**Hand-over after the visit: palletizing station**

The customer builds packaging lines and sells them on to food and household-goods plants. They want one station to put at the end of every line: a six-axis collaborative robot arm on a lift column with 600 mm of stroke, complete with control cabinet, vacuum gripper and a short infeed conveyor. Today people stack there by hand.

What they need:

- 300 stations a year.
- 25 kg on the tool flange, gripper included. The flange must be ISO 9409-1-50-4-M6, because they sometimes fit their own grippers.
- One pallet on each side, up to 1,200 x 1,200 mm and 144 mm high, stacked to 2,000 mm above the floor.
- Cartons 240 to 380 mm wide, at least 350 mm long and 200 mm high. They arrive 600 mm above the floor, give or take 10.
- Seven cartons a minute.
- No more than 950 mm of width between the pallets.
- At most 500 kg in all, for the forklifts on their sites.
- A single-phase 230 V, 16 A socket, 3 kW, and air at 6 bar.
- No fence. People walk up to it while it runs, so contact has to be harmless, and a power cut must not let the lift drop more than 100 mm.
- A dry hall with cardboard dust.
- They would rather not drill the floor, since stations move between lines.
- Their own fitters do the service. They want to reach a joint's electronics without taking the arm apart.

Price: 26,000 euros ex works, conveyor included. They have seen cheaper offers without a lift.

On our side: we are robot builders with a machine shop and a sheet-metal shop. Tools that only pay at thousands of pieces a year are out. Our deburring tumbler takes small pieces only, so edges on large ones are hand work.

---

## What the pallet corner asks of the arm

The base is 850 mm wide, so a 1,200 mm pallet beside it ends 1,625 mm from the centreline. The base axis stands 800 mm behind the pallet's front edge. The smallest carton in that corner has its centre √(1,505² + 625²) = 1,630 mm away.

I choose an upper arm of 970 mm and a forearm of 850 mm, 1,820 mm together. The tool axis lies 229 mm to the side.

- **Bottom layer, lift down:** the cups' lips are at 344 mm and hang 392 mm under the wrist axis, which is then 728 mm below the shoulder (1,464 mm). Reach is √(1,820² − 728² + 229²) = 1,684 mm, so 54 mm remain.
- **Top layer, lips 100 mm over the stack:** with the lift down, reach is only 1,519 mm. With it up, 1,784 mm.

The lift may move with each carton: lowering it gives back about 800 J (estimate), so seven a minute put 93 W into its 300 W resistor.

## Layout choices

| Question | Chosen | Alternative, and why it loses |
|---|---|---|
| Column's place | inside the cabinet's rear | Behind the cabinet, the axis moves back about 365 mm. The corner carton is then 1,801 mm away, out of reach, unless pallets and conveyor move back too and the station grows by as much |
| Stability | four floor anchors | Ballast: a hard stop of the loaded arm tips with 2,300 N m and the weight holds 1,300 (estimates). A margin of 1.5 asks (1.5 × 2,300 − 1,300) / (9.81 × 0.355) ≈ 620 kg more, which breaks the mass limit |
| Lift motor | beside the screw, 2:1 belt | In line, a 195 mm motor would have to fit into the 97 mm between the screw's lower bearing and the mast's foot |
| Joint drives | a board in each joint | In the cabinet, 18 phase leads, 12 encoder cables and 12 brake leads would flex in the lift's chain, instead of two cores and a bus cable |
| Arm | own joints from bought gears and motors | A finished arm adds another maker's margin to the price |

## Three cartridges for six joints

Sharing cartridges keeps tooling and stock small, which serves the price. Each has a frameless 48 V motor, a 120:1 strain wave gear, a crossed roller bearing, a brake and two encoders. Rated torque is motor torque × 120 × 0.8, so the large motor's 11 N m gives 1,056 N m.

| Axis | Worst need | Rated / peak, N m | Speed |
|---|---|---|---|
| Base | payload 25 × 1.82² = 83 kg m²; full speed in 0.5 s takes 350 N m, about double with the arm (estimate) | 1,050 / 1,400 | 120°/s |
| Shoulder | payload 25 × 9.81 × 1.82 = 446 N m; with the arm 1,040 to 1,070 (estimate) | 1,050 / 1,400 | 120°/s |
| Elbow | payload 208 N m; about 350 with forearm and wrist (estimate) | 430 / 800 | 120°/s |
| Forearm roll | payload 25 × 9.81 × 0.168 = 41 N m; with its centre about 0.45 m under the axis, the base's acceleration adds 25 × 4.2 × 1.82 × 0.45 = 86 N m | 430 / 800 | 150°/s |
| Wrist pitch | tool plumb, load 100 mm off centre: 25 N m; at the base's full speed the load pulls outward with 25 × 2.09² × 1.82 × 0.45 ≈ 90 N m more | 125 / 200 | 210°/s |
| Tool roll | turning a carton: about 20 N m (estimate) | 125 / 200 | 210°/s |

The forearm roll takes the elbow's cartridge because its bearing carries the forearm's bending moment; both also use the same housing casting.

Twelve M8 screws clamp the large gear's flange: 12 × 16 kN × 0.15 × 0.0875 m = 2,520 N m of grip, against a peak of 1,400. The large brake holds 14 × 120 = 1,680 N m.

The upper arm tube is 125 x 4 mm, turned to 124 at its ends. At the closing brake's 1,680 N m its nominal stress is 43 MPa, roughly three times that beside the M5 holes. The 45 mm bond carries 1,680,000 / (π × 62² × 45) = 3.1 MPa of shear. Fatigue at the holes and in the bond is still to be worked out and tested.

## A lift that people stand beside

The moving load is about 1,700 N (estimate). A 1 kW motor with 3.2 N m drives a 10 mm lead screw at 2:1: 3.2 × 2 × 2π / 0.010 = 4,020 N before losses, of which I count on 3,000. At 3,000 rpm the lift does 250 mm/s. Four guide blocks stand 228 mm apart in height, so a 1,050 N m arm moment puts about 2.3 kN on each.

The load can turn a ball screw, and the motor's brake is useless once the belt breaks. A second brake of 5 N m therefore sits on the screw, against the 2.3 N m with which the load turns it (1,700 × 0.010 / 2π = 2.7, less friction). After a belt break I expect about 55 mm of fall from full speed.

Both brakes hold only the screw, so neither helps if the ball nut fails. A safety nut therefore runs clear in the same track and takes the load once the balls are gone. The ball nut's six screws clamp it underneath, where it fills 30 of the 64 mm above the screw's lower bearing.

The column's head comes down to 25 mm above the roof trim. A foam skirt fills all but 2 mm of that gap. While a scanner (not in the model yet, only its socket in the rear panel) sees anyone, descent stops at a middle switch that trips with 109 mm still open under the skirt.

## Pieces at 300 a year

| Pieces | Material | Process, and what it asks |
|---|---|---|
| Base, mast, column | S235 hollow section and plate | sawn or laser cut, welded; the posts' rail faces ground 0.5 mm after welding |
| Cabinet | DC01, 2 mm; roof trim 1 mm | laser cut, folded, welded; large blanks brushed before folding |
| Joint housings, arm foot | A356 | sand cast with draft, seats machined; a die would not pay at 300 to 600 of a kind |
| Caps | PC-ABS | moulded, 2.5 mm wall, 1° draft; 300 to 600 of a kind only repay simple aluminium moulds |
| Carriers, shields | 6061 | turned |
| Rotor shafts | 42CrMo4 | turned, journals ground |
| Output and tool flanges | 7075 | turned, drilled; the tool flange's counterbores milled, as they cut its rim |
| Arm tubes; their ends | 6063; 6061 | drawn tube, sawn and turned; hollow bar, turned |
| Gripper plate and lid | 6061 | plate milled with two interlaced vacuum chambers; lid laser cut, bedded in flange sealant |
| Conveyor rails | S235, 2.5 mm | laser cut, folded |
| Carton guides | HDPE | routed |

Motors, gears, bearings, brakes, encoders, guide rails, ball screw, rollers, switchgear and valves are bought.

## Holding and feeding cartons

Twelve 43 mm cups at 40 kPa of vacuum hold 12 × 1,452 mm² × 0.04 = 697 N. About 19 kg of carton remain beside a 6 kg gripper (estimate), or 186 N. With two chambers side by side, the heaviest carton would peel off when one loses its vacuum: about the outer lips it pulls with 186 N × 0.154 m = 29 N m, and the other six cups hold 23. So the chambers interlace: one feeds the pairs of cups at -133, 43 and 88 mm from the middle, the other those at 133, -43 and -88. Either six pull within 1 mm of the carton's middle, and hold 348 N there against 186 N. At the base's full speed that carton also pulls outward with 19 × 2.09² × 1.82 = 151 N, while six cups grip sideways with only (348 − 186) × 0.5 = 81 N (friction estimated), so the controller swings heavy cartons slower. How slow, and whether six cups also hold through a hard stop, is to be tested. The cups cover 309 x 127 mm, so the smallest carton seals them all.

The right guide is the datum; the left one slides for gaps of 205 to 440 mm. One motor roller drives the other seven by round belts.

## Power, leads and air

The 48 V pair and the bus cable run through the energy chain, a plug in the arm's foot and the hollow joints. If all joints brake at once, 8.5 kW comes back (estimate); the chopper takes 53² / 0.3 = 9.4 kW.

Two 8 mm vacuum tubes run in an outside hose as far as the forearm, where a fitter can change them without opening four joints. They pass through the wrist, so tool roll doesn't wind a hose round the gripper. Filters and ejectors hang outside the rear panel, away from the electrics.

## Building and servicing it

1. Weld, coat and level the base; bolt on mast, lift and column.
2. Lower the finished cabinet over the column and screw it down through its doors; close the roof round the column: slide in the felt wiper's halves from both sides, then the trim's, and screw both down.
3. Build each cartridge, screw it into its housing, then add brake, encoders and board.
4. Plug the arm together from the foot outward, by spigots and radial screws; connect the leads, fit the hose with its vacuum tubes, and only then close the caps.
5. Fit gripper and conveyor; anchor, test and calibrate.

For service, peel off a cap's foil and undo three screws: the drive board lies underneath.

## Check against the brief

The model that follows lacks two things that I call for below, the scanners and the door seals. Both must be in it before it is released.

| Target | Verdict |
|---|---|
| 300 a year | not shown: the processes suit that number, but the hours per station have to be worked out against what both shops have free |
| 25 kg | not shown: stretched level, the shoulder is at or up to 2% over its rating, so the controller limits acceleration there. Its average torque and heat over a cycle must be worked out against the 1,050 N m; if they exceed it, the shoulder needs a stronger motor and gear |
| ISO flange | met in nominal size: four M6 on 50 mm, 31.5 mm recess and 6 mm pin agree; the drawing must add the standard's fits for rim and recess. The flange is 88 mm wide, which would keep off a tool that centres on the outside, so its last 10 mm step down to the standard's 63. Its six screws to the gear stand on 66 mm and their counterbores notch that rim, but six lands of 41° remain to centre the tool |
| 600 mm stroke | met with nothing to spare: the buffers touch at 0 and 600 mm; the lift creeps over the last 10 mm at each end |
| Pallets, 2,000 mm stack | reach met, with 54 mm spare at the worst corner; clearance to be worked out along the arm's paths, then tested: the turning shoulder sweeps a radius of about 415 mm and a full stack begins at 425, and the arm must pass the left stack to reach the conveyor |
| Carton sizes | met: the guides open from 205 to 440 mm for widths of 240 to 380, and the cups' 309 x 127 mm fit on the smallest top of 350 x 240 |
| Infeed at 600 ± 10 mm | met: 597 mm; the end plate stands only 4 mm above that, so whether it stops every carton is to be tested |
| Seven a minute | not shown: a carton has 60 / 7 = 8.6 s, and a full lift stroke up and down takes at least 2 × 600 / 250 = 4.8 s of it. The cycle has to be worked out with the limits on power, acceleration and swing, then tested |
| 950 mm width | met: 850 mm |
| 500 kg | met: 445 kg, estimated |
| 230 V, 16 A, 3 kW | to be tested: arm supply, lift and controls could together ask 3,000 + 1,000 + 272 W, about 4.3 kW before losses, so the controller always holds the joints back: to 2,728 W less losses, and to 1,728 W less losses while the lift runs |
| Air at 6 bar | not shown: the ejectors' air use, and their vacuum on leaky cardboard, have to be worked out and tested, as does what holds a carton when air or power fails |
| Harmless contact | missed at full speed: the 25 kg then move at 2.09 × 1.82 = 3.8 m/s, too fast to rely on contact sensed from motor current and both encoders. The scanner that guards the lift's descent is not included, only its socket. Each station must get scanners for all sides that also slow the arm while anyone is near, to a speed still to be found by force tests; that costs money and perhaps cartons a minute. A stack hides whoever stands behind it from the base, so some scanners must stand beyond the pallets; how, without drilling or blocking the forklift, has to be worked out |
| Drop under 100 mm | to be tested; about 55 mm expected even with a broken belt |
| Cardboard dust | missed at the doors: joints have lip seals and cap seals, the cabinet a filtered inlet and a felt wiper across the 4 mm gap round the column, but 3 mm gaps round the doors stay open. Door seals must close them; how these pass the door stops, which stand 3 mm beside the openings, and the open corners of the doors' folds has to be worked out. The rest is to be tested |
| No drilling | missed: it stands free at rest, with the level arm's 1,050 N m against 1,300 (estimates), but a hard stop needs the M12 anchors, 3 kN together on the far side. To ask the customer: four holes at each line, or a higher mass limit for the ballast? |
| Electronics within reach | met: a foil and three screws per joint, with the arm left together |
| 26,000 euros | not costed, which must be done before release, scanners and door seals included; shared cartridges, sand castings and welded sections serve it |

One more weak spot: the hose loop at the elbow has only about 28 mm to spare at the joints' limits (estimate). Its length must be proved there on the first arm, and corrected if it pulls tight.

design.py (build123d, millimetres) builds the pieces and their assembly, and ends with product, the parts list, where each made piece names the folder of its shop programs. Part 1 of 6:

FILE: design.py
"""Cobot palletizer: a six-axis collaborative arm on a 600 mm lift, with its cabinet, base, vacuum gripper and infeed conveyor."""

import functools
import itertools
import math
from collections import Counter, defaultdict
from types import SimpleNamespace as Sizes

from build123d import *


# ---------------------------------------------------------------- base
DECK, DECK_T, DECK_INSET = 170, 4, 6
BASE_W, BASE_FRONT, BASE_REAR = 850, -45, 1555
BASE_L = BASE_REAR - BASE_FRONT
RAIL = Sizes(w=60, h=120, wall=3, r=6)
RAIL_Z = DECK - DECK_T - RAIL.h / 2
CROSS_Y = (300, 775, 925, 1050)
FOOT_X, BUSH_D, BUSH_FLANGE = 355, 28, 6
BLOCK = Sizes(w=88, h=76, t=18, x=360, z=-6, pitch=50)
PALLET_SENSOR_Y, PALLET_SENSOR_Z = 520, 133  # level with the deck boards of an EN 13698-1 pallet
SENSOR = Sizes(d=18, sunk=2, barrel=76, length=88, window=19)  # it is set and locked from under the deck
# A hard stop of the loaded arm, lift up, tips with 2300 N m, and the weight holds 1300: for a margin of 1.5 the far side's anchors pull with 3 kN together.
ANCHOR_LUG = Sizes(w=40, t=10, hole=14, at=62, end=90)  # for an M12 floor anchor
DECK_CABLE_HOLES = [(-150, PALLET_SENSOR_Y), (150, PALLET_SENSOR_Y)]
DECK_SCREW = (0, -24)

# ---------------------------------------------------------------- cabinet
CAB_W, CAB_L, CAB_H, FRONT_H, CONSOLE_L = 450, 1300, 1000, 650, 335
SHEET, CORNER_R, FRONT_SEAM, SILL = 2, 35, 55, 26
ROOF = DECK + CAB_H
SLOPE = math.degrees(math.atan2(CAB_H - FRONT_H, CONSOLE_L))
SLOPE_L = math.hypot(CAB_H - FRONT_H, CONSOLE_L)
SILL_X, SILL_Y = CAB_W / 2 - 15, (108, 830, 1220)  # clear of the backplate, so that a driver reaches them from above
DOOR_LOW, DOOR_HIGH, DOOR_GAP, DOOR_DEPTH = 62, 945, 3, 16
MULLION = (765, 825)
FRONT_OPENING = [(85, DOOR_LOW), (MULLION[0], DOOR_LOW), (MULLION[0], DOOR_HIGH), (385, DOOR_HIGH), (85, 632)]
REAR_OPENING = [(MULLION[1], DOOR_LOW), (1258, DOOR_LOW), (1258, DOOR_HIGH), (MULLION[1], DOOR_HIGH)]
HINGE_Z, HINGE_H, HINGE_PITCH, HINGE_HOLE, HINGE_AXIS = (115, 490, 870), 54, 30, 17, 7
LOCK_INSET = 50
FRONT_LOCKS = [(85 + LOCK_INSET, 215, 180), (216, 696, 90 + SLOPE)]  # along, up, and the way to the door's edge
REAR_LOCKS = [(1258 - LOCK_INSET, 220, 0), (1258 - LOCK_INSET, 735, 0)]
FRONT_PULL, REAR_PULL, PULL = (172, 475), (1208, 495), (40, 76)
SCREEN = Sizes(w=380, h=296, at=304, cut_w=350, cut_h=266, studs=(364, 200))
STOP_BUTTON, BUTTONS, LEGEND_RISE = (-135, 80), [(x, 78) for x in (-42, 48, 138)], 38
LAMPS, LAMP_LEGEND = [(-85, 580), (85, 580)], 140
MAIN_SWITCH, SWITCH_BODY = (420, 905), Sizes(w=48, depth=50)
LOUVRE, LOUVRE_CUT, LOUVRE_PITCH, LOUVRE_Z, OUTLET_Z = 150, 116, 105, 95, 850
SOCKETS = {"conveyor": (-150, 130), "mains": (190, 75), "network": (190, 135), "scanner": (190, 195), "release": (190, 255)}
AIR_PORT = (145, 620)  # all air is handled outside the rear panel; only the two vacuum tubes come in, over the energy chain
WALL_RING_Y, WALL_ROWS = (880, 1000, 1120), {"mains": 75, "signals": 195, "arm": 645}  # rings hold the leads on the right wall, clear of the carriage
ROOF_OPENING, TRIM_W, TRIM_SCREWS = 232, 272, (126, 70)
TRIM_T = 1  # of the roof trim, and of the felt wiper that it clamps on the roof
BACKPLATE_X, BACKPLATE_T = 197, 3
BACKPLATE = [(120, 70), (740, 70), (740, 890), (480, 890), (480, 790), (290, 790), (120, 615)]  # cut away round the main switch
BACKPLATE_POSTS = [(140, 90), (725, 90), (725, 875), (140, 595)]
EARTH_POINTS = {name: (606 + 22 * k, 92) for k, name in enumerate(("cabinet", "deck", "mast", "mains", "column"))}  # on the backplate
EARTH_STUD = Sizes(d=12, flange=2, length=10, door=(60, 200), mullion=15)
DIN_RAILS = {"Din rail": (385, 440, 480), "Short din rail": (570, 620, 230)}  # back, up and length
TRUNK_Z, RISER_Y = (345, 535, 705), 715  # the loom runs between the rows of units, and up behind them

# ---------------------------------------------------------------- lift
STROKE, LEAD, COLUMN_Y = 600, 10, 1050
COLUMN = Sizes(w=180, h=180, wall=4, r=8)
POST = Sizes(w=100, h=60, wall=8, r=12)
PAD_TOP, MAST_FOOT_TOP, MAST_TOP = DECK + 19, DECK + 33, 1155
MAST_Y, MAST_BOLTS = 850, [(x, y) for x in (-172, -75, 75, 172) for y in (-75, 75)]
POST_FACE, POST_SKIM, GUIDE_X, GUIDE_H = 901, 0.5, 125, 45
GUIDE_LOW, GUIDE_L, GUIDE_PITCH, GUIDE_HOLES = 212, 940, 80, 12
CARRIAGE = Sizes(w=320, low=218, high=546, t=14, blocks=(268, 496), pitch=40)
SCREW_Y, SUPPORT_H, SUPPORT_PITCH = 855, 34, 70
FIXED_SUPPORT_Z, FREE_SUPPORT_Z, CROSS_PLATE_H = 318, 1117, (100, 30)
BRACKET_Z, BRACKET_H, BRACKET_SCREWS, NUT_CIRCLE = 412, 50, (-66, -42, 42, 66), 51
NUT_ANGLES = (-45, 0, 45, 135, 180, 225)
SAFETY_NUT = Sizes(d=38, t=6, length=30)  # it catches the lift if the ball nut fails
BUFFER_H, BUFFER_X = 22, 54
SHELF_Z, SHELF_T, BELT_Z, BELT_W, BELT_CENTRES = 270, 8, 236, 25, 159
PULLEY_TEETH, BELT_PITCH = (24, 48), 5
GUIDE_BLOCK_L, SWITCH_LEAD, TIE_T = 70, 10, 15  # the end switches trip so far before the buffers touch; beyond them the lift only creeps
SWITCH_Z = (CARRIAGE.blocks[0] - GUIDE_BLOCK_L / 2 + SWITCH_LEAD, 340, CARRIAGE.blocks[1] + GUIDE_BLOCK_L / 2 + STROKE - SWITCH_LEAD)
SCREW_BRAKE = Sizes(d=84, h=20, circle=74, bore=15, shelf=6, sunk=5)  # 5 N m on the screw itself, against the 2.3 with which the load turns it
COLUMN_LOW, HEAD_TOP, HEAD_T, FOOT_W, FOOT_BOLTS, FOOT_DOWELS = DECK + BUFFER_H, 1211, 14, 224, 192, [(-70, -102), (102, 70)]  # all holes clear the tube and its 3 mm fillet weld
ARM_PLUG = Sizes(hole=36, flange=50, t=4, screws=40, thread=40, below=30, top=62)  # it parts the arm from the column
TUBE_HOLE_Y = 52
SKIRT_T, COLUMN_PORT_Z, LOOP_CLAMP_SCREWS = 23, 420, [(-27, 0), (27, 0)]
CHAIN = Sizes(d=34, grip=19, off=28, fixed=(145, 700), moving=(-45, 350), bend_z=310)  # the energy chain, and x and z of its clamps on the rear wall and the column
GROMMET, BOX_GROMMET, WALL_GROMMET = Sizes(hole=32, bore=25, sheet=4), Sizes(hole=22, bore=18, sheet=3), Sizes(hole=32, bore=25, sheet=SHEET)

# ---------------------------------------------------------------- arm
FOOT_H, FOOT_FLANGE, FOOT_CORNER = 135, 30, 14
FOOT_SLOT, FOOT_DOWEL_DEPTH = Sizes(length=10, w=8.04), 14  # one dowel stands in a reamed hole, the other in a slot that points at it
UPPER_ARM, FOREARM = 970, 850
SWING, UPPER_RISE, FORE_RISE = 13.5, 19, -33.5
UPPER_TUBE, FORE_TUBE = Sizes(d=125, wall=4), Sizes(d=90, wall=3)
UPPER_ROOT_L, UPPER_HEAD_L, ADAPTER_L, FORE_HEAD_L, BOND_L = 70, 90, 170, 60, 45
ROOT_BEAD, TUBE_STRAP = Sizes(d=151, w=12), Sizes(w=20, t=1.5, gap=3)
TUBE_SKIM = 1  # the drawn tubes' ends are turned so much under size for their seats
HOSE_D, HOSE_BOX, HOSE_BOX_X, HOSE_BOX_Z, HOSE_GLAND_X = 28, Sizes(w=50, h=60, wall=3, r=5), (-125, 168), 37, 136
HOUSING_WALL, LIP_STEP, LIP_H, CAP_WALL, CAP_DRAFT, RIM_GAP, BAND_T = 7.5, 4.8, 10, 2.5, 1, 2, 1.5
BAND_GRIP = 1.6  # a band is moulded so much under its seat, and still grips when its joint is warm
CAP_SEAL = Sizes(foot=2.9, h=8, squeeze=0.9)  # as it is before the cap squeezes it
DISC_T, ADHESIVE_FILM = 0.5, 0.07
GATE_WELL = Sizes(d=14, floor=10, depth=1)  # it keeps the gate's vestige clear of the disc
# Joints: z runs from the output face to the cap, x to the branch. Screws are (thread, length, count
# At 22 kPa the air gaps give 11.5, 4.8 and 1.7 N m. rated is the motor's steady torque x ratio x 0.8, within the reducer's limit for average torque;
# The windings give 0.21, 0.165 and 0.12 N m an ampere: 43 V between lines at 2400, 3000 and 4200 rpm, 52, 27 and 11 A at rated and 70, 50 and 17 A at peak.
# The large output bearing's rollers run on 152 mm (C0 50 kN, so 3800 N m of tilt): the level arm asks 1050 N m of it, a closing brake 1680.
# At 16, 9 and 6 kN a screw and a friction of 0.15, the mount screws hold the circular splines' flanges with 2500, 1170 and 385 N m, against peaks of 1400, 800 and 200.
LARGE = Sizes(
    name="Large", d=228, seam=(166, 219), bevel=18, blend=6, branch=200, branch_z=110, branch_x=147, socket=176, spigot=26, hub=144, collar=8, web=12,
    radial=(8, 25, 12), mount=(8, 30, 12, 175), output=(10, 25, 8, 120), tie=(5, 90, 6, 148), brake_screw=(4, 35, 3, 110),
    bearing=190, race=148, seat_z=29, pilot=162, pilot_z=53, register=64, spline_flange=5, spline_z=73, cup=127, wave_h=20, wave_bore=46, ratio=120,
    journal=50, ball=(65, 7), seal=(62, 7), stator=138, gap=96, stack=36, winding=7, rotor_bore=56, shaft_bore=37, brake_bore=48, ring_bore=44,
    tube=(35, 31), tube_seal=42, tube_ball=(40, 50, 6), lead=5.5, notch=22, shield_h=14, brake=(124, 31), speed=120, rated=1050, peak=1400)
MEDIUM = Sizes(
    name="Medium", d=172, seam=(126, 168), bevel=12, blend=5, branch=152, branch_z=83, branch_x=114, socket=134, spigot=22, hub=110, collar=7, web=10,
    radial=(6, 20, 12), mount=(6, 25, 12, 145), output=(8, 20, 8, 92), tie=(5, 80, 6, 118), brake_screw=(4, 25, 3, 90),
    bearing=158, race=119, seat_z=25, pilot=132, pilot_z=45, register=50, spline_flange=4, spline_z=58, cup=102, wave_h=15, wave_bore=38, ratio=120,
    journal=40, ball=(52, 7), seal=(52, 7), stator=106, gap=68, stack=30, winding=7, rotor_bore=46, shaft_bore=30, brake_bore=38, ring_bore=36,
    tube=(25, 22), tube_seal=32, tube_ball=(30, 37, 4), lead=4.2, notch=18, shield_h=11, brake=(104, 18), speed=120, rated=430, peak=800)
SMALL = Sizes(
    name="Small", d=140, seam=(102, 135), bevel=10, blend=4, branch=116, branch_z=68, branch_x=94, socket=101, spigot=18, hub=80, collar=6, web=8,
    radial=(5, 16, 8), mount=(5, 20, 8, 107), output=(6, 16, 6, 66), tie=(4, 60, 6, 82), brake_screw=(4, 16, 3, 80),
    bearing=120, race=88, seat_z=18, pilot=94, pilot_z=34, register=40, spline_flange=3, spline_z=42, cup=64, wave_h=12, wave_bore=32, ratio=120,
    journal=35, ball=(47, 7), seal=(42, 4), stator=72, gap=50, stack=20, winding=5, rotor_bore=39, shaft_bore=24, brake_bore=33, ring_bore=30,
    tube=(22, 20), tube_seal=28, tube_ball=(30, 37, 4), lead=2.4, notch=10, shield_h=10, brake=(90, 14), speed=210, rated=125, peak=200)
ENCODER = Sizes(d=68, ring=54, h=7, circle=61.5, socket=210, lift=0.5, sunk=1, track=1.8, hub=5.5, screw_z=3.5, screw=4)
BOARD = Sizes(t=2, circle=80, start=60, turn=120, below=20, above=25, lug=7)
# Base and shoulder have a 70 A board, the other joints a 50 A one. bridge: the transistors' x, and the pitch of the three phases; phase_x and supply_r place the screw terminals.
LARGE_BOARD = Sizes(d=150, bore=32, bridge=(44, 24), phase_x=59, supply_r=62, pad=(18, 62), pad_x=44, sink=124, amps=70)
SMALL_BOARD = Sizes(d=100, bore=32, bridge=(28.5, 16), phase_x=38, supply_r=41.5, pad=(12, 46), pad_x=27.5, sink=93, amps=50)
SUPPLY_ANGLES = {"plus": 255, "minus": 225}
# keyed socket: radius and angle on the board
BOARD_PORTS = {"motor encoder": (44, 81), "output encoder": (44, 99), "brake": (44, 117), "bus in": (44, 137), "bus out": (44, 158)}
# The wall pad is squeezed from 3 to 2.5 on a milled seat, and the board's very soft pad from 4 to 3: 17 to 32% with the 10% by which it is sold.
HEAT_SINK = Sizes(h=17, under=13.2, screws=(30, 160, 270), turn=46, wing=40, gap=2.5, pad=3, board_pad=4, notch=16)
WALL_SEAT = Sizes(proud=1.5, half=24, low=-2, high=16, ramp=4)  # it stands proud of the cored wall by more than that scatters; its ramp leads the pad in
# The bush keeps all leads off the cable tube's edge; the supply's cores are tied to its saddle, so that their twist reaches no terminal.
CABLE_BUSH = Sizes(bore=19, d=34, bell=17.5, level=25, saddle=8.2, t=2, w=21, reach=30, ribs=(1.5, 3, 3.2), tie_x=26.5, tie=(2.5, 1))
CORES, CORE_Y = (5.5, 4.2), 2.9  # the supply's cores of 10 and 6 mm2, and how far each lies from the middle
CAP_BOSS, KEY, HUB_PLAY = 11, Sizes(w=5, h=3, length=10, seat=1.9), 0.2
RETAINER, SHAFT_NOSE, TUBE_SEAL_W, TUBE_STEP, BRAKE_PILOT, SUNK_HEAD = Sizes(t=0.8, depth=0.7, wall=3, gap=4), 4.5, 4, 0.6, 1.5, 4.5
for j in (LARGE, MEDIUM, SMALL):  # the stack along the axis
    j.shell, j.carrier, j.board = j.name, j.pilot - 2, LARGE_BOARD if j is LARGE else SMALL_BOARD
    j.flange_z = j.seat_z - j.spline_flange
    j.front_z = j.spline_z + j.seal[1] + 2
    j.stack_z = j.front_z + j.ball[1] + 2 + j.winding
    j.rear_z = j.stack_z + j.stack + j.winding + 2
    j.shield_z = j.rear_z + 3
    j.brake_z = j.shield_z + j.shield_h
    j.encoder_z = j.brake_z + j.brake[1]
    j.head_z = j.encoder_z - ENCODER.sunk
    j.ring_z = (j.head_z + ENCODER.lift, j.head_z + ENCODER.h + 1)
    j.board_z = j.encoder_z + BOARD.below
    j.height = j.board_z + BOARD.t + BOARD.above + CAP_BOSS
    j.wave_z = j.spline_z - 2 - j.wave_h
    j.tie_z = j.shield_z + j.shield_h - j.tie[0] - 1
# The shoulder has the large cartridge in a slimmer housing. Stretched out level with the full payload it holds about its rating,
# and the controller limits its acceleration to what the peak leaves.
SHOULDER = Sizes(**vars(LARGE) | dict(shell="Shoulder", d=206, seam=(146, 212), branch=180, branch_x=136, socket=160, hub=126))
# The forearm roll shares the elbow's housing
UPPER_SPAN = UPPER_ARM - SHOULDER.branch_x - MEDIUM.branch_x
FORE_SPAN = FOREARM - MEDIUM.branch_z - MEDIUM.collar - SMALL.branch_x
UPPER_TUBE_L = UPPER_SPAN - UPPER_ROOT_L - UPPER_HEAD_L + 2 * BOND_L
FORE_TUBE_L = FORE_SPAN - ADAPTER_L - FORE_HEAD_L + 2 * BOND_L
SHOULDER_CLIP_Z, UPPER_CLIP_Z, FORE_CLIP_Z = 88, 28, 100

# ---------------------------------------------------------------- gripper
TOOL = Sizes(d=88, h=40, rim=63, step=10, circle=50, recess=31.5, pin=6)  # ISO 9409-1-50-4-M6
STEM_HEAD_H, STEM_FLANGE, STEM_NECK, STEM_D, STEM_L, STEM_FOOT, STEM_SCREWS = 66, 16, 64, 30, 110, 56, 40
STEM_BORE_L = 60
PLATE = Sizes(w=340, d=180, t=14, r=14, pocket=5, pocket_x=88, lid=6)
# One vacuum chamber, over the cups at x = -133, 43 and 88; the other is the same, turned by half. Either alone holds a carton about its middle.
CHAMBER = [(-148, -51), (-108, -51), (-108, 57), (28, 57), (28, -51), (100, -51), (100, 67), (-148, 67)]
CUPS = [(side * x, y) for side in (-1, 1) for x in (43, 88, 133) for y in (-42, 42)]
CUP_D, G14, G14_PITCH = 43, 13.157, 1.337
LID_SCREWS = [(x, y) for x in (-158, -55, 55, 158) for y in (-76, 76)]

# ---------------------------------------------------------------- conveyor
CONVEYOR = Sizes(x=-690, front=1484, length=720, low=455, high=595, inner=526, lip=32, t=2.5)
ROLLERS, ROLLER_PITCH, ROLLER_D, ROLLER_Z, BELT_GROOVES = 8, 86, 50, 572, (222, 244)
LEG, LEG_Y, LEG_TOP, LEG_SCREWS = Sizes(w=40, h=40, wall=3, r=5), 329, 535, (475, 515)
LEG_X, BRACE, BRACE_Z, REAR_LEG_LOW = (CONVEYOR.inner - LEG.w) / 2, Sizes(w=25, h=25, wall=2, r=3), (110, 430), 46
BEAM, BEAM_X, BEAM_Y, BEAM_FEET = Sizes(w=100, h=120, wall=3, r=6), (-1027, -431), BASE_REAR - 50, 250
SPLICE = Sizes(x=-400, w=360, h=100, t=8)  # it ties the beam to the back of the base
SPLICE_SCREWS = [(-160, -28), (-60, 28), (60, -28), (160, 28)]
BEAM_COVER = Sizes(x=(-720, -474), t=1.5, top=94, under=4, slot=(36, 8), slot_y=-44)
BEAM_PLATE_X, LEG_BRACKET = -570, Sizes(w=28, t=4, foot=32, high=72, hole=21, holes=(32, 58))
GUIDES, GUIDE_PLATE, GUIDE_BRACKET_Y = (-150, 240), Sizes(t=12, h=60, low=603), 3 * ROLLER_PITCH
GUIDE_GAPS, GUIDE_BAR = (205, 440), Sizes(top=585, leg=50, holes=(22, 40), screw=22)  # the left guide slides on two bars that lie between the rollers
PHOTOCELL_Y, PHOTOCELL_Z = 60 - CONVEYOR.length / 2, 617  # it stops the rollers as the carton comes to the end plate, and sees it wait there
MOTOR_AXLE = Sizes(d=12, hex=11, out=13, bore=6)  # the motor roller's hollow, threaded hexagon end

PITCH = {3: 0.5, 4: 0.7, 5: 0.8, 6: 1, 8: 1.25, 10: 1.5, 12: 1.75, 16: 2}
CLEAR = {3: 3.4, 4: 4.5, 5: 5.5, 6: 6.6, 8: 9, 10: 11, 12: 13.5}
HEAD = {3: 5.5, 4: 7, 5: 8.5, 6: 10, 8: 13, 10: 16, 12: 18}
COUNTERBORE = {4: 8, 5: 10, 6: 11, 8: 14, 10: 18, 12: 20}
RIVET_HOLE = {5: 7, 6: 9, 8: 11}
HEX_KEY = {3: 2.5, 4: 3, 5: 4, 6: 5, 8: 6, 10: 8, 12: 10}
EDGE_BREAK, SAWN_EDGE_R, MITRE_EDGE_R = 0.3, 0.2, 0.15  # on the cut edges that a hand meets, on sawn ends, and on mitres that are welded over
UP, DOWN = (Align.CENTER, Align.CENTER, Align.MIN), (Align.CENTER, Align.CENTER, Align.MAX)
FLIP = Rot(180, 0, 0)
CUTS = []


# ================================================================ features that many pieces share
def piece(build):
    """Builds a piece once, and keeps its holes and turned profile in .cuts for its programs."""
    @functools.cache
    def make():
        CUTS.clear()
        part = build()
        make.cuts = list(CUTS)
        return part
    return make


def facing(at, way, x=None):
    """A place whose z axis points that way: out of the face, toward a screw's head."""
    return Location(Plane(at, x_dir=x, z_dir=way))


def spots(points, z, down=False):
    return [Pos(x, y, z) * FLIP if down else Pos(x, y, z) for x, y in points]


def polar(r, angle):
    return r * math.cos(math.radians(angle)), r * math.sin(math.radians(angle))


def circle(d, count, z, start=0, down=False):
    return spots([polar(d / 2, start + 360 * k / count) for k in range(count)], z, down)


def grid(w, h, x=0, y=0):
    return [(x + i * w / 2, y + k * h / 2) for i in (-1, 1) for k in (-1, 1)]


def radial(d, count, z, start=None):
    turns = [(180 / count if start is None else start) + 360 * k / count for k in range(count)]
    return [facing((*polar(d / 2, a), z), (*polar(1, a), 0), (0, 0, 1)) for a in turns]


def sink(places, d, depth):
    with Locations(*[at * Pos(0, 0, 0.5) for at in places]):
        Cylinder(d / 2, depth + 0.5, align=DOWN, mode=Mode.SUBTRACT)


def drilled(places, d, depth, through=True, reamed=False):
    sink(places, d, depth)
    CUTS.append(Sizes(kind="reamed" if reamed else "drilled", places=places, d=d, depth=depth, through=through))


def tapped(places, d, depth, through=False, pitch=None):
    """A blind thread is drilled three pitches deeper."""
    pitch = pitch or PITCH[d]
    sink(places, d, depth)
    if not through:
        sink(places, d - pitch, depth + 3 * pitch)
    CUTS.append(Sizes(kind="tapped", places=places, d=d, depth=depth, through=through, pitch=pitch))


def rivet_holes(places, thread, wall):
    drilled(places, RIVET_HOLE[thread], wall)


def counterbored(places, thread, depth, recess):
    drilled(places, CLEAR[thread], depth)
    spotfaced(places, COUNTERBORE[thread], recess)


def spotfaced(places, d, depth):
    sink(places, d, depth)
    CUTS.append(Sizes(kind="counterbored", places=places, d=d, depth=depth, through=False))


def countersunk(places, thread, depth):
    """For ISO 10642 heads, which lie 0.4 under the face."""
    mouth = 2.24 * thread + 0.8
    sink(places, CLEAR[thread], depth)
    with Locations(*[at * Pos(0, 0, 0.5) for at in places]):
        Cone(1, mouth / 2 + 0.5, mouth / 2 - 0.5, align=DOWN, mode=Mode.SUBTRACT)
    CUTS.append(Sizes(kind="countersunk", places=places, d=CLEAR[thread], depth=depth, through=True, mouth=mouth))


def male(d, pitch, z0, z1):
    CUTS.append(Sizes(kind="male", places=[Pos(0, 0, z0)], d=d, depth=z0 - z1, pitch=pitch))


def turned(*corners, mode=Mode.ADD):
    """Revolves corners (diameter, z) about Z; a third number chamfers that corner."""
    points = []
    for k, (d, z, *edge) in enumerate(corners):
        here = Vector(d / 2, z)
        beside = [Vector(c[0] / 2, c[1]) for c in (corners[k - 1], corners[(k + 1) % len(corners)])]
        points += [here + (other - here).normalized() * edge[0] for other in beside] if edge else [here]
    with BuildSketch(Plane.XZ) as section:
        Polygon(*[(p.X, p.Y) for p in points], align=None)
    revolve(section.sketch, Axis.Z, mode=mode)
    CUTS.append(Sizes(kind="turned", profile=[(p.X, p.Y) for p in points]))


def hoop(outer, inner, z0, z1):
    turned((inner, z0), (outer, z0), (outer, z1), (inner, z1))


def grooved(root, d, z0, z1):
    turned((root, z0), (d + 1, z0), (d + 1, z1), (root, z1), mode=Mode.SUBTRACT)
    CUTS.append(Sizes(kind="grooved", root=root, d=d, zs=(z0, z1)))


def block(xs, ys, zs, r=0, mode=Mode.ADD):
    """A box between these limits, its upright edges rounded by r."""
    with BuildSketch(Plane.XY.offset(zs[0])) as plan:
        with Locations((sum(xs) / 2, sum(ys) / 2)):
            RectangleRounded(xs[1] - xs[0], ys[1] - ys[0], r) if r else Rectangle(xs[1] - xs[0], ys[1] - ys[0])
    extrude(plan.sketch, zs[1] - zs[0], mode=mode)


def slab(w, h, z0, z1, r=0, at=(0, 0), mode=Mode.ADD):
    block((at[0] - w / 2, at[0] + w / 2), (at[1] - h / 2, at[1] + h / 2), (z0, z1), r, mode)


def prism(points, z0, z1, r=0, plane=Plane.XY, mode=Mode.ADD):
    with BuildSketch(plane.offset(z0)) as plan:
        Polygon(*points, align=None)
        if r:
            fillet(plan.vertices(), r)
    extrude(plan.sketch, z1 - z0, dir=plane.z_dir, mode=mode)


def slots(points, length, w, z0, z1, angle=0):
    with BuildSketch(Plane.XY.offset(z0)) as plan:
        with Locations(*points):
            SlotOverall(length, w, rotation=angle)
    extrude(plan.sketch, z1 - z0, mode=Mode.SUBTRACT)


def hexagon(across, z0, z1, mode=Mode.ADD):
    with BuildSketch(Plane.XY.offset(z0)) as plan:
        RegularPolygon(across / 2, 6, major_radius=False)
    extrude(plan.sketch, z1 - z0, mode=mode)


def box_tube(s, length, mitre=False):
    """A hollow section along X about its middle, w along Y and h along Z; mitres shorten its +Y side. Its sawn ends are deburred outside."""
    over = s.w if mitre else 0
    with BuildSketch(Plane.YZ) as section:
        RectangleRounded(s.w, s.h, s.r)
        RectangleRounded(s.w - 2 * s.wall, s.h - 2 * s.wall, s.r - s.wall, mode=Mode.SUBTRACT)
    extrude(section.sketch, length / 2 + over, both=True)
    for end in (-1, 1) if mitre else ():
        split(bisect_by=Plane((end * length / 2, 0, 0), z_dir=(-end, -1, 0)))
    fillet([edge for end in faces() if end.inner_wires() for edge in end.outer_wire().edges()], MITRE_EDGE_R if mitre else SAWN_EDGE_R)
    CUTS.append(Sizes(kind="sawn", section=s, length=length, mitre=mitre))


def flange(a, b, t, height, r=None, angle=90, at=Location()):
    """Folds up a sheet (z = 0 to t, left of a to b) from that edge, with inner radius r; height is over the outside of a square fold."""
    r, a, b = r or t, Vector(*a), Vector(*b)
    along = (b - a).normalized()
    plane = Plane(at * Plane(a, x_dir=along.cross(Vector(0, 0, 1)), z_dir=-along).location)
    on = lambda radius, turn: Vector(0, r + t) + Vector(*polar(radius, turn - 90))
    leg = Vector(*polar(height - r - t, angle))
    with BuildSketch(plane) as section:
        with BuildLine():
            ThreePointArc(on(r + t, 0), on(r + t, angle / 2), on(r + t, angle))
            Polyline(on(r + t, angle), on(r + t, angle) + leg, on(r, angle) + leg, on(r, angle))
            ThreePointArc(on(r, angle), on(r, angle / 2), on(r, 0))
            Line(on(r, 0), on(r + t, 0))
        make_face()
    extrude(section.sketch, (b - a).length, dir=-plane.z_dir)


def inset(points, by):
    """The corners of a convex outline that runs anticlockwise, moved in."""
    out = []
    for k, p in enumerate(points):
        a, b = (Vector(*p) - Vector(*points[k - 1])).normalized(), (Vector(*points[(k + 1) % len(points)]) - Vector(*p)).normalized()
        q = Vector(*p) + Vector(-a.Y - b.Y, a.X + b.X) * (by / (1 + a.dot(b)))
        out.append((q.X, q.Y))
    return out


def pan(outline, t, depth, relief=1.5):
    """A sheet with all its edges folded up."""
    floor = inset(outline, 2 * t)
    prism(floor, 0, t)
    for a, b in zip(floor, floor[1:] + floor[:1]):
        step = (Vector(*b) - Vector(*a)).normalized() * relief
        flange(Vector(*a) + step, Vector(*b) - step, t, depth)


def break_edges(sheet, t):
    """Breaks the outline and the openings of a sheet on both its faces; round holes and the short steps beside a flange stay square."""
    CUTS.append(Sizes(kind="broken", blank=sheet.part))
    skins = [f for f in sheet.faces() if 2 * f.area > t * sum(e.length for e in f.edges())]
    rims = Counter(e for f in skins for e in f.edges() if not e.is_closed and (e.geom_type != GeomType.LINE or e.length > 4 * t))
    chamfer([e for e, count in rims.items() if count == 1], EDGE_BREAK)


# ================================================================ standard parts
@functools.cache
def cap_screw(d, length):
    with BuildPart() as p:
        turned((0, -length), (d, -length, 0.1 * d), (d, 0), (HEAD[d], 0), (HEAD[d], d, 0.1 * d), (0, d))
        hexagon(HEX_KEY[d], 0.45 * d, d, Mode.SUBTRACT)
    return p.part


@functools.cache
def button_screw(d, length):
    head, high = {4: 7.6, 5: 9.5, 6: 10.5, 8: 14}[d], 0.55 * d
    with BuildPart() as p:
        turned((0, -length), (d, -length, 0.1 * d), (d, 0), (head, 0), (head, 0.15 * high), (0.85 * head, 0.6 * high), (0.55 * head, high), (0, high))
        hexagon(0.6 * d, 0.3 * high, high, Mode.SUBTRACT)
    return p.part


@functools.cache
def flat_screw(d, length):
    with BuildPart() as p:
        turned((0, -length), (d, -length, 0.1 * d), (d, -0.62 * d), (2.24 * d, 0), (0, 0))
        hexagon(0.62 * d, -0.44 * d, 0, Mode.SUBTRACT)
    return p.part


@functools.cache
def set_screw(d, length):
    with BuildPart() as p:
        turned((0, -length), (d, -length, 0.12 * d), (d, 0), (0, 0))
        hexagon(0.5 * d, -0.52 * d, 0, Mode.SUBTRACT)
    return p.part


@functools.cache
def nut(d, across, high):
    with BuildPart() as p:
        hexagon(across, 0, high)
        sink([Pos(0, 0, high)], d, high)
    return p.part


@functools.cache
def dowel(d, length):
    with BuildPart() as p:
        turned((0, 0), (d, 0, 0.1 * d), (d, length, 0.1 * d), (0, length))
    return p.part


def rivet_nut(d):
    """Flush with z = 0."""
    with BuildPart() as p:
        Cylinder((RIVET_HOLE[d] + 0.04) / 2, 2 * d + 2, align=DOWN)
        tapped([Location()], d, 2 * d + 2, through=True)
    return p.part


make_rivet_nut_m5 = piece(lambda: rivet_nut(5))
make_rivet_nut_m6 = piece(lambda: rivet_nut(6))
make_rivet_nut_m8 = piece(lambda: rivet_nut(8))


def standoff(length):
    with BuildPart() as p:
        hexagon(7, 0, length)
        Cylinder(2, 8, align=DOWN)
        male(4, PITCH[4], 0, -8)
        tapped([Pos(0, 0, length)], 4, 9)
    return p.part


@piece
def make_board_standoff():
    return standoff(BOARD.below)


@piece
def make_cap_standoff():
    return standoff(BOARD.above)


# ================================================================ joint modules
def branch_face(j):
    """The mouth of a housing's socket: z points out of it, x toward the cap."""
    return facing((j.branch_x, 0, j.branch_z), (1, 0, 0), (0, 0, 1))


def socket_screws(j, mouth=Location()):
    return [mouth * at for at in radial(j.branch - 2 * BAND_T, j.radial[2], -j.spigot / 2)]


def socket(j, mouth):
    """The bore that takes a spigot, the recess for the band, and the radial screw holes."""
    with BuildPart(mode=Mode.PRIVATE) as cut:
        turned((0, -j.spigot - 1), (j.socket, -j.spigot - 1), (j.socket, -0.8), (j.socket + 1.6, 0), (0, 0))
        hoop(j.branch + 20, j.branch - 2 * BAND_T, -j.spigot, 0)
    add(mouth * cut.part, mode=Mode.SUBTRACT)
    countersunk(socket_screws(j, mouth), j.radial[0], (j.branch - j.socket) / 2)


def spigot(j, z):
    """Corners of a spigot that hangs from z, from its bore round to its root."""
    fit = j.socket - 0.06
    return [(j.hub, z - j.spigot, 0.5), (fit, z - j.spigot, 1), (fit, z)]


def spigot_threads(j, z):
    tapped(radial(j.socket, j.radial[2], z - j.spigot / 2), j.radial[0], (j.socket - j.hub) / 2 + 0.5, through=True)


def under_seam(j, lift=0):
    """All below the arched seam between housing and cap; it falls 1.5 degrees to both sides for the pattern's draft."""
    r, (far, near) = j.d / 2, j.seam
    arch = Edge.make_three_point_arc((-r, 0, far), (0, 0, (far + near) / 2 + 0.08 * r), (r, 0, near))
    reach = 2 * r
    rim = arch.radius - reach * math.tan(math.radians(1.5))
    with BuildPart(mode=Mode.PRIVATE) as drum:
        with BuildSketch(Plane.XY):
            Polygon((0, -reach), (rim, -reach), (arch.radius, 0), (rim, reach), (0, reach), align=None)
        revolve(axis=Axis.Y)
    return Pos(arch.arc_center + Vector(0, 0, lift)) * drum.part


def housing_body(j, stock=0):
    """The outside of a housing; stock lengthens it at the two faces that are machined."""
    with BuildPart(mode=Mode.PRIVATE) as p:
        with Locations((0, 0, -20)):
            Cylinder(j.d / 2, j.height + 20, align=UP)
        with Locations(branch_face(j) * Pos(0, 0, stock)):
            Cylinder(j.branch / 2, j.branch_x + stock, align=DOWN)
        fillet([e for e in p.edges() if e.geom_type not in (GeomType.LINE, GeomType.CIRCLE)], j.blend)
        split(bisect_by=Plane.XY.offset(-stock))
        add(under_seam(j), mode=Mode.INTERSECT)
        with BuildPart():
            with Locations((0, 0, j.seam[0] - 20)):
                Cylinder(j.d / 2 - LIP_STEP, j.height, align=UP)
            add(under_seam(j, LIP_H), mode=Mode.INTERSECT)
    return p.part


def seat_r(j):
    return j.d / 2 - HOUSING_WALL - 1 - WALL_SEAT.proud


def wall_seat(j, stock=0):
    """The land on which the heat sink's pad bears; stock is what the mill takes off it. Its ends lean for the core's draft."""
    s, r, out = WALL_SEAT, seat_r(j), j.d / 2 - HOUSING_WALL
    low, high, rise = j.encoder_z + s.low, j.encoder_z + s.high, s.ramp / s.proud
    x, y = polar(r, HEAT_SINK.turn + s.half)[0], polar(r, HEAT_SINK.turn - s.half)[1]
    with BuildPart(mode=Mode.PRIVATE) as p:
        turned((2 * (r - stock), low + stock), (2 * out, low - (out - r)), (2 * out, high + rise * (out - r)), (2 * (r - stock), high - rise * stock))
        prism([(x + 0.05 * (r - y), y), (j.d, y), (j.d, j.d), (x - 0.05 * (j.d - r), j.d)], 0, j.height, mode=Mode.INTERSECT)
        add(under_seam(j, LIP_H - 1), mode=Mode.INTERSECT)
    return p.part


def housing_room(j, stock=0, past=0):
    """The cored room; stock narrows the bores that are machined, and past carries it out of the three mouths."""
    inner, throat = j.d - 2 * HOUSING_WALL, j.socket - 8
    floor = j.pilot_z + (inner - j.pilot) / 3
    with BuildPart(mode=Mode.PRIVATE) as p:
        with Locations(branch_face(j) * Pos(0, 0, past)):
            Cylinder(throat / 2, j.branch_x + past, align=DOWN)
        block((-j.d, j.d / 2 + 2), (-j.d, j.d), (0, floor + 4), mode=Mode.SUBTRACT)
        front, pilot = j.bearing + 2 - 2 * stock, j.pilot - 2 * stock
        turned((0, -past), (front, -past), (front, j.seat_z - stock), (pilot, j.seat_z - stock), (pilot, j.pilot_z), (j.pilot + 2, j.pilot_z + 1),
               (inner, floor), (inner, j.seam[0] - 20), (inner - 2, j.seam[0] - 10), (inner - 2, j.seam[1] + LIP_H + 4 + past), (0, j.seam[1] + LIP_H + 4 + past))
        add(wall_seat(j, stock), mode=Mode.SUBTRACT)
    return p.part


def clip_seat(j):
    return facing((0, -j.d / 2, SHOULDER_CLIP_Z), (0, -1, 0), (0, 0, 1))


def housing(j):
    with BuildPart() as p:
        add(housing_body(j))
        add(housing_room(j, past=1), mode=Mode.SUBTRACT)
        turned((0, j.seat_z), (j.pilot + 1.6, j.seat_z), (j.pilot, j.seat_z + 0.8), (0, j.seat_z + 0.8), mode=Mode.SUBTRACT)
        tapped(circle(j.mount[3], j.mount[2], j.seat_z, 180 / j.mount[2], down=True), j.mount[0], 2 * j.mount[0] + 1)
        socket(j, branch_face(j))
        if j is SHOULDER:
            tapped([clip_seat(j)], 6, HOUSING_WALL + 0.5, through=True)
    return p.part


def cap_body(j, wall=0):
    """The outside of a cap before its rim is cut, or with wall its inside."""
    low, top, lean = j.seam[0] - 20, j.height - wall, math.tan(math.radians(CAP_DRAFT))
    r = lambda z: j.d / 2 + 0.3 - wall - (z - j.seam[0]) * lean
    bevel = j.bevel - 0.6 * wall
    with BuildPart(mode=Mode.PRIVATE) as p:
        with BuildSketch(Plane.XZ) as section:
            Polygon((0, low), (r(low), low), (r(top - 0.7 * bevel), top - 0.7 * bevel), (r(top) - bevel, top), (0, top), align=None)
            fillet([v for v in section.vertices() if v.X > 1 and v.Y > low + 1], 0.5 * j.bevel - wall)
        revolve(axis=Axis.Z)
    return p.part


def cap_bosses(j, z):
    return circle(BOARD.circle, 3, z, BOARD.start)


def cap_outside(j):
    """The cap's body less its three screw wells and the well of its gate."""
    with BuildPart(mode=Mode.PRIVATE) as p:
        add(cap_body(j))
        with Locations((0, 0, j.height)):
            Cone(GATE_WELL.floor / 2, GATE_WELL.d / 2, GATE_WELL.depth, align=DOWN, mode=Mode.SUBTRACT)
        with Locations(*cap_bosses(j, j.height)):
            Cone(4.1, 4.3, CAP_BOSS - CAP_WALL, align=DOWN, mode=Mode.SUBTRACT)
            Cone(2.2, 2.35, CAP_BOSS, align=DOWN, mode=Mode.SUBTRACT)
    return p.part


def cap_inside(j):
    with BuildPart(mode=Mode.PRIVATE) as p:
        add(cap_body(j, CAP_WALL))
        with Locations((0, 0, j.height - CAP_WALL)):  # the wall stays even under the gate's well
            Cone((GATE_WELL.floor + CAP_WALL) / 2, (GATE_WELL.d + CAP_WALL) / 2, GATE_WELL.depth, align=DOWN, mode=Mode.SUBTRACT)
        with Locations(*cap_bosses(j, j.height)):
            Cone(6, 6.3, CAP_BOSS, align=DOWN, mode=Mode.SUBTRACT)
    return p.part


def cap(j):
    with BuildPart() as p:
        add(cap_outside(j))
        add(cap_inside(j), mode=Mode.SUBTRACT)
        add(under_seam(j, RIM_GAP), mode=Mode.SUBTRACT)
    return p.part


def cap_seal(j):
    """An L section of sponge rubber round the housing's lip. The cap's rim and bore squeeze it by about 30%, and lean on the casting through it"""
    lip = j.d - 2 * LIP_STEP
    with BuildPart(mode=Mode.PRIVATE) as foot:
        Cylinder(j.d / 2 - 1.2, j.height, align=UP)
        add(under_seam(j, CAP_SEAL.foot), mode=Mode.INTERSECT)
    with BuildPart() as p:
        add(cap_body(j, CAP_WALL - CAP_SEAL.squeeze))
        add(under_seam(j, CAP_SEAL.h), mode=Mode.INTERSECT)
        add(foot.part)
        add(under_seam(j), mode=Mode.SUBTRACT)
        Cylinder(lip / 2, j.height, align=UP, mode=Mode.SUBTRACT)
    return p.part


def cap_disc(j):
    """The smooth face of a cap: a tough foil with removable adhesive over its screws, which peels off for service."""
    with BuildPart() as p:
        Cylinder(j.d / 2 - j.bevel - 5, DISC_T, align=UP)
    return p.part


def band(j):
    """As it is moulded, before it is stretched into its recess."""
    with BuildPart() as p:
        hoop(j.branch, j.branch - 2 * BAND_T - BAND_GRIP, -j.spigot + 0.3, -0.3)
    return p.part


def flange_face(j):
    """Corners of an output flange's inner side: the land on the bearing, its pilot, and the seat of the cable tube."""
    pilot, seat = j.register - 0.04, j.tube[0] + 0.04
    return [(j.race - 1, -1), (j.race - 1, 0), (pilot, 0), (pilot, 4, 0.6), (seat, 4, 0.6), (seat, 2 - j.web), (j.tube[1], 2 - j.web)]


def output_screws(j, z):
    return circle(j.output[3], j.output[2], z, 180 / j.output[2], down=True)


def output_flange(j):
    with BuildPart() as p:
        turned(*spigot(j, -j.collar), (j.branch, -j.collar, 0.5), (j.branch, -1, 0.5), *flange_face(j), (j.tube[1], -j.web, 1), (j.hub, -j.web))
        drilled(output_screws(j, -j.web), CLEAR[j.output[0]], j.web)
        drilled([Pos(j.output[3] / 2, 0, 0)], 6, j.web, reamed=True)
        spigot_threads(j, -j.collar)
    return p.part


@piece
def make_tool_flange():
    j = SMALL
    with BuildPart() as p:  # ISO 9409-1-50-4-M6
        turned((TOOL.recess, -TOOL.h, 0.8), (TOOL.rim, -TOOL.h, 1), (TOOL.rim, TOOL.step - TOOL.h), (TOOL.d, TOOL.step - TOOL.h, 1),
               (TOOL.d, -j.collar), (j.branch, -j.collar, 1), (j.branch, -1, 0.5), *flange_face(j),
               (j.tube[1], 6.5 - TOOL.h, 1), (TOOL.recess, 6.5 - TOOL.h))
        spotfaced(output_screws(j, -TOOL.h), COUNTERBORE[j.output[0]], TOOL.h - j.web)  # milled, as they notch the rim
        drilled(output_screws(j, -j.web), CLEAR[j.output[0]], j.web)
        tapped(circle(TOOL.circle, 4, -TOOL.h, 45, down=True), 6, 12)
        drilled(circle(TOOL.circle, 1, -TOOL.h, down=True), TOOL.pin, 10, through=False, reamed=True)
        drilled([Pos(j.output[3] / 2, 0, 0)], 6, j.web, through=False, reamed=True)
    return p.part


def cable_tube(j):
    """Ground all over: it is bonded into the output flange in a jig, the inner seal runs on it, and the encoder ring stops on its step."""
    (d, bore), top = j.tube, j.head_z + 2 * ENCODER.h + j.tube_ball[2]
    with BuildPart() as p:
        turned((bore, 2 - j.web), (d, 2 - j.web), (d, j.ring_z[1]), (d - TUBE_STEP, j.ring_z[1]), (d - TUBE_STEP, top), (bore, top))
    return p.part


def tie_screws(j, z, down=False):
    return circle(j.tie[3], j.tie[2], z, 30, down)


def carrier(j):
    """The front bearing slides in its seat, and the wave spring under it bears on its outer ring alone."""
    pilot, floor, spring = j.cup + 8 - 0.04, j.front_z + j.ball[1], j.front_z - 2
    with BuildPart() as p:
        turned((j.seal[0], j.spline_z - 1.5, 0.5), (pilot, j.spline_z - 1.5, 0.5), (pilot, j.spline_z), (j.carrier, j.spline_z, 0.5), (j.carrier, j.shield_z, 0.5),
               (j.stator, j.shield_z, 0.8), (j.stator, j.stack_z), (j.stator - 4, j.stack_z), (j.stator - 4, floor), (j.ball[0], floor, 0.5), (j.ball[0], spring),
               (j.seal[0] - 4, spring), (j.seal[0] - 4, j.front_z - 3.5), (j.seal[0], j.front_z - 3.5))
        drilled(tie_screws(j, j.shield_z), CLEAR[j.tie[0]], j.shield_z - j.spline_z)
    return p.part


def brake_screws(j, z):
    return circle(j.brake_screw[3], j.brake_screw[2], z)


def lead_notch(j):
    """Middle and length of the slot that opens the shield from its rim to the winding."""
    inner, outer = j.stator / 2 - 0.5 * j.notch - 4, j.carrier / 2 + j.notch / 2
    return (-(inner + outer) / 2, 0), outer - inner


def shield(j):
    """It holds the rotor's fixed bearing. The motor's leads stand upright in its notch while the cartridge passes the housing's pilot."""
    pilot, hub, shoulder = j.stator - 0.04, j.ball[0] + 6, j.ball[0] - 4
    with BuildPart() as p:
        turned((shoulder, j.rear_z - 2), (hub, j.rear_z - 2, 0.5), (hub, j.rear_z), (pilot, j.rear_z, 0.5), (pilot, j.shield_z), (j.carrier, j.shield_z, 0.5),
               (j.carrier, j.brake_z, 0.5), (j.ball[0], j.brake_z, 0.5), (j.ball[0], j.rear_z), (shoulder, j.rear_z))
        counterbored(tie_screws(j, j.brake_z), j.tie[0], j.shield_h, j.brake_z - j.tie_z)
        tapped(brake_screws(j, j.brake_z), 4, j.brake_z - j.rear_z, through=True)
        middle, length = lead_notch(j)
        slots([middle], length, j.notch, j.rear_z - 2, j.brake_z)
    return p.part


def bearing_sleeve(j):
    """It centres the brake, which holds it down on the fixed bearing's outer ring."""
    d, bore, low, high = j.ball[0] - 0.04, j.ball[0] - 4, j.rear_z + j.ball[1], j.brake_z + BRAKE_PILOT
    with BuildPart() as p:
        turned((bore, low), (d, low, 0.3), (d, high, 0.3), (bore, high))
    return p.part


def key_seat(j):
    """The middle of the keyseat's floor; x runs along the shaft."""
    return facing((j.wave_bore / 2 - KEY.seat, 0, j.wave_z + j.wave_h / 2), (1, 0, 0), (0, 0, 1))


def brake_key_seat(j):
    return facing((j.brake_bore / 2 - KEY.seat, 0, j.brake_z + 3 + KEY.length / 2), (1, 0, 0), (0, 0, 1))


def retainer_seats(j):
    """Diameter and z of the rings behind the fixed bearing and under the wave generator, whose thrust reaches 560 N either way."""
    return (j.journal, j.rear_z + j.ball[1]), (j.wave_bore, j.wave_z - RETAINER.t)


def retaining_ring(d, z):
    root = d - 2 * RETAINER.depth
    with BuildPart() as p:
        hoop(root + 2 * RETAINER.wall, root, z, z + RETAINER.t)
        block((-d, 0), (-RETAINER.gap / 2, RETAINER.gap / 2), (z, z + RETAINER.t), mode=Mode.SUBTRACT)
    return p.part


def rotor_shaft(j):
    wave, journal, rotor, hub, ring = j.wave_bore - 0.04, j.journal + 0.01, j.rotor_bore - 0.04, j.brake_bore - 0.03, j.ring_bore - 0.04
    collar, shoulder, top = j.front_z + j.ball[1], j.wave_z + j.wave_h, j.head_z + ENCODER.h - 0.5
    seat, nose = j.ring_z[0], j.wave_z - SHAFT_NOSE
    with BuildPart() as p:
        turned((j.tube_seal, nose, 0.3), (wave, nose, 0.5), (wave, shoulder), (journal, shoulder, 0.5), (journal, collar), (j.journal + 4, collar),
               (j.journal + 4, collar + 2), (j.rotor_bore + 3, collar + 2), (j.rotor_bore + 3, j.stack_z), (rotor, j.stack_z), (rotor, j.rear_z - 2), (j.journal + 3, j.rear_z - 2),
               (j.journal + 3, j.rear_z), (journal, j.rear_z), (journal, j.brake_z + 2, 0.3), (hub, j.brake_z + 2), (hub, seat, 0.5), (ring, seat), (ring, top, 0.5),
               (j.shaft_bore, top, 0.5), (j.shaft_bore, nose + TUBE_SEAL_W), (j.tube_seal, nose + TUBE_SEAL_W))
        for d, z in retainer_seats(j):
            grooved(d - 2 * RETAINER.depth, d, z, z + RETAINER.t)
        for at in (key_seat(j), brake_key_seat(j)):
            with BuildSketch(Plane(at)):  # DIN 6885-3
                SlotOverall(KEY.length, KEY.w)
            extrude(amount=KEY.h, mode=Mode.SUBTRACT)
    return p.part


@piece
def make_key():
    with BuildPart() as p:
        with BuildSketch():
            SlotOverall(KEY.length, KEY.w)
        extrude(amount=KEY.h)
    return p.part


def roller_track(j, play):
    """The V in which the crossed rollers run, from the output face inward."""
    middle, deep = (j.seat_z + 3) / 2, j.seat_z / 7
    return [(j.race + play, middle - deep), (j.race + play + 2 * deep, middle), (j.race + play, middle + deep)]


def mount_screws(j, z):
    return circle(j.mount[3], j.mount[2], z, 180 / j.mount[2], down=True)


def mount_z(j):
    return j.seat_z + 2 * j.mount[0] - j.mount[1]


def outer_ring(j):
    with BuildPart() as p:
        turned((j.race + 0.1, 3), *roller_track(j, 0.1), (j.race + 0.1, j.flange_z), (j.bearing, j.flange_z, 0.5), (j.bearing, 3, 0.5))
        counterbored(mount_screws(j, 3), j.mount[0], j.flange_z - 3, mount_z(j) - 3)
    return p.part


def inner_ring(j):
    with BuildPart() as p:
        turned((j.register, 0, 0.5), (j.race, 0), *roller_track(j, 0), (j.race, j.seat_z - 1), (j.tube[0] + 4, j.seat_z - 1), (j.tube[0] + 4, 5), (j.register, 5))
        tapped(output_screws(j, 0), j.output[0], j.output[1] - j.web + 2)
        sink(circle(j.output[3], 1, 0, down=True), 6.15, 8)
    return p.part

def circular_spline(j):
    """The mount screws clamp its flange between the bearing's outer ring and the housing's shoulder; that face carries the joint's torque."""
    teeth, recess = j.wave_z - 2, j.race + 1
    with BuildPart() as p:
        turned((j.cup + 6, j.seat_z), (recess, j.seat_z), (recess, j.flange_z), (j.bearing, j.flange_z, 0.5), (j.bearing, j.seat_z, 0.5), (j.pilot - 0.04, j.seat_z),
               (j.pilot - 0.04, j.spline_z, 1), (j.cup + 8, j.spline_z), (j.cup + 8, j.spline_z - 2), (j.cup + 0.2, j.spline_z - 2), (j.cup + 0.2, teeth), (j.cup + 6, teeth))
        drilled(mount_screws(j, j.flange_z), CLEAR[j.mount[0]], j.spline_flange)
        tapped(tie_screws(j, j.spline_z), j.tie[0], j.spline_z - j.tie_z + j.tie[1] + 2)
    return p.part


def flexspline(j):
    low, rim, bore = j.seat_z - 1, j.spline_z - 2.5, j.tube[0] + 4
    with BuildPart() as p:
        turned((bore, low), (0.62 * j.cup, low), (0.62 * j.cup, low + 3), (j.cup, low + 3, 1), (j.cup, rim), (j.cup - 2.4, rim), (j.cup - 2.4, low + 4.2),
               (0.62 * j.cup, low + 4.2), (0.62 * j.cup, low + 5.5), (bore, low + 5.5))
    return p.part


def wave_generator(j):
    top, rim = j.wave_z + j.wave_h, j.cup - 2.5
    with BuildPart() as p:
        turned((j.wave_bore, j.wave_z), (rim, j.wave_z), (rim, top - 1), (j.wave_bore + 10, top - 1), (j.wave_bore + 10, top), (j.wave_bore, top))
        block((0, j.wave_bore / 2 - KEY.seat + KEY.h + 0.2), (-KEY.w / 2, KEY.w / 2), (j.wave_z, top), mode=Mode.SUBTRACT)
    return p.part


def stator(j):
    low, high, coil = j.stack_z, j.stack_z + j.stack, (j.gap + 5, j.stator - 7)
    with BuildPart() as p:
        turned((j.gap + 1, low), (coil[0], low), (coil[0], low - j.winding, 2), (coil[1], low - j.winding, 2), (coil[1], low), (j.stator - 0.1, low), (j.stator - 0.1, high),
               (coil[1], high), (coil[1], high + j.winding, 2), (coil[0], high + j.winding, 2), (coil[0], high), (j.gap + 1, high))
    return p.part


def plain_ring(outer, inner, z0, z1):
    with BuildPart() as p:
        hoop(outer, inner, z0, z1)
    return p.part


def rotor(j):
    return plain_ring(j.gap, j.rotor_bore, j.stack_z, j.stack_z + j.stack)


def ball_track(bore, d, w, play):
    split_at = (bore + d) / 2 - 1 + play
    return [(split_at, 0), (split_at, 0.3 * w), (split_at + 2, w / 2), (split_at, 0.7 * w), (split_at, w)]


def bearing_outer(bore, d, w):
    with BuildPart() as p:
        turned(*ball_track(bore, d, w, 0.06), (d, w, 0.4), (d, 0, 0.4))
    return p.part


def bearing_inner(bore, d, w):
    with BuildPart() as p:
        turned(*ball_track(bore, d, w, 0), (bore, w, 0.4), (bore, 0, 0.4))
    return p.part


def wave_spring(j):
    return plain_ring(j.ball[0] - 0.4, j.ball[0] - 5, j.front_z - 2, j.front_z)


def tube_seal(j):
    """It shuts the reducer's grease out of the gap between rotor shaft and cable tube."""
    d, seat, low = j.tube[0], j.tube_seal + 0.2, j.wave_z - SHAFT_NOSE
    high = low + TUBE_SEAL_W
    with BuildPart() as p:
        turned((seat, low), (seat, high), (d + 1.2, high), (d - 0.4, low + 1), (d + 1.2, low), (d + 2.6, high - 1.2), (seat - 2.2, high - 1.2), (seat - 2.2, low))
    return p.part


def shaft_seal(j):
    low, high = j.spline_z - 1.5, j.front_z - 3.5
    with BuildPart() as p:
        turned((j.seal[0] + 0.2, low), (j.seal[0] + 0.2, high), (j.journal + 2, high), (j.journal - 0.5, low + 1.5), (j.journal + 2, low), (j.journal + 3.5, high - 1.2),
               (j.seal[0] - 2.5, high - 1.2), (j.seal[0] - 2.5, low))
    return p.part


def dust_seal(j):
    seat, lip = j.bearing + 2.3, min(j.branch, j.bearing) - 4
    with BuildPart() as p:  # its lip is pressed back 0.5 by the output flange
        turned((seat, 3), (seat, 0), (lip + 3, 0), (lip, -1.5), (lip - 2, -1.5), (lip, 3))
    return p.part


def brake_disc_z(j):
    return j.brake_z + 3, j.brake_z + 6
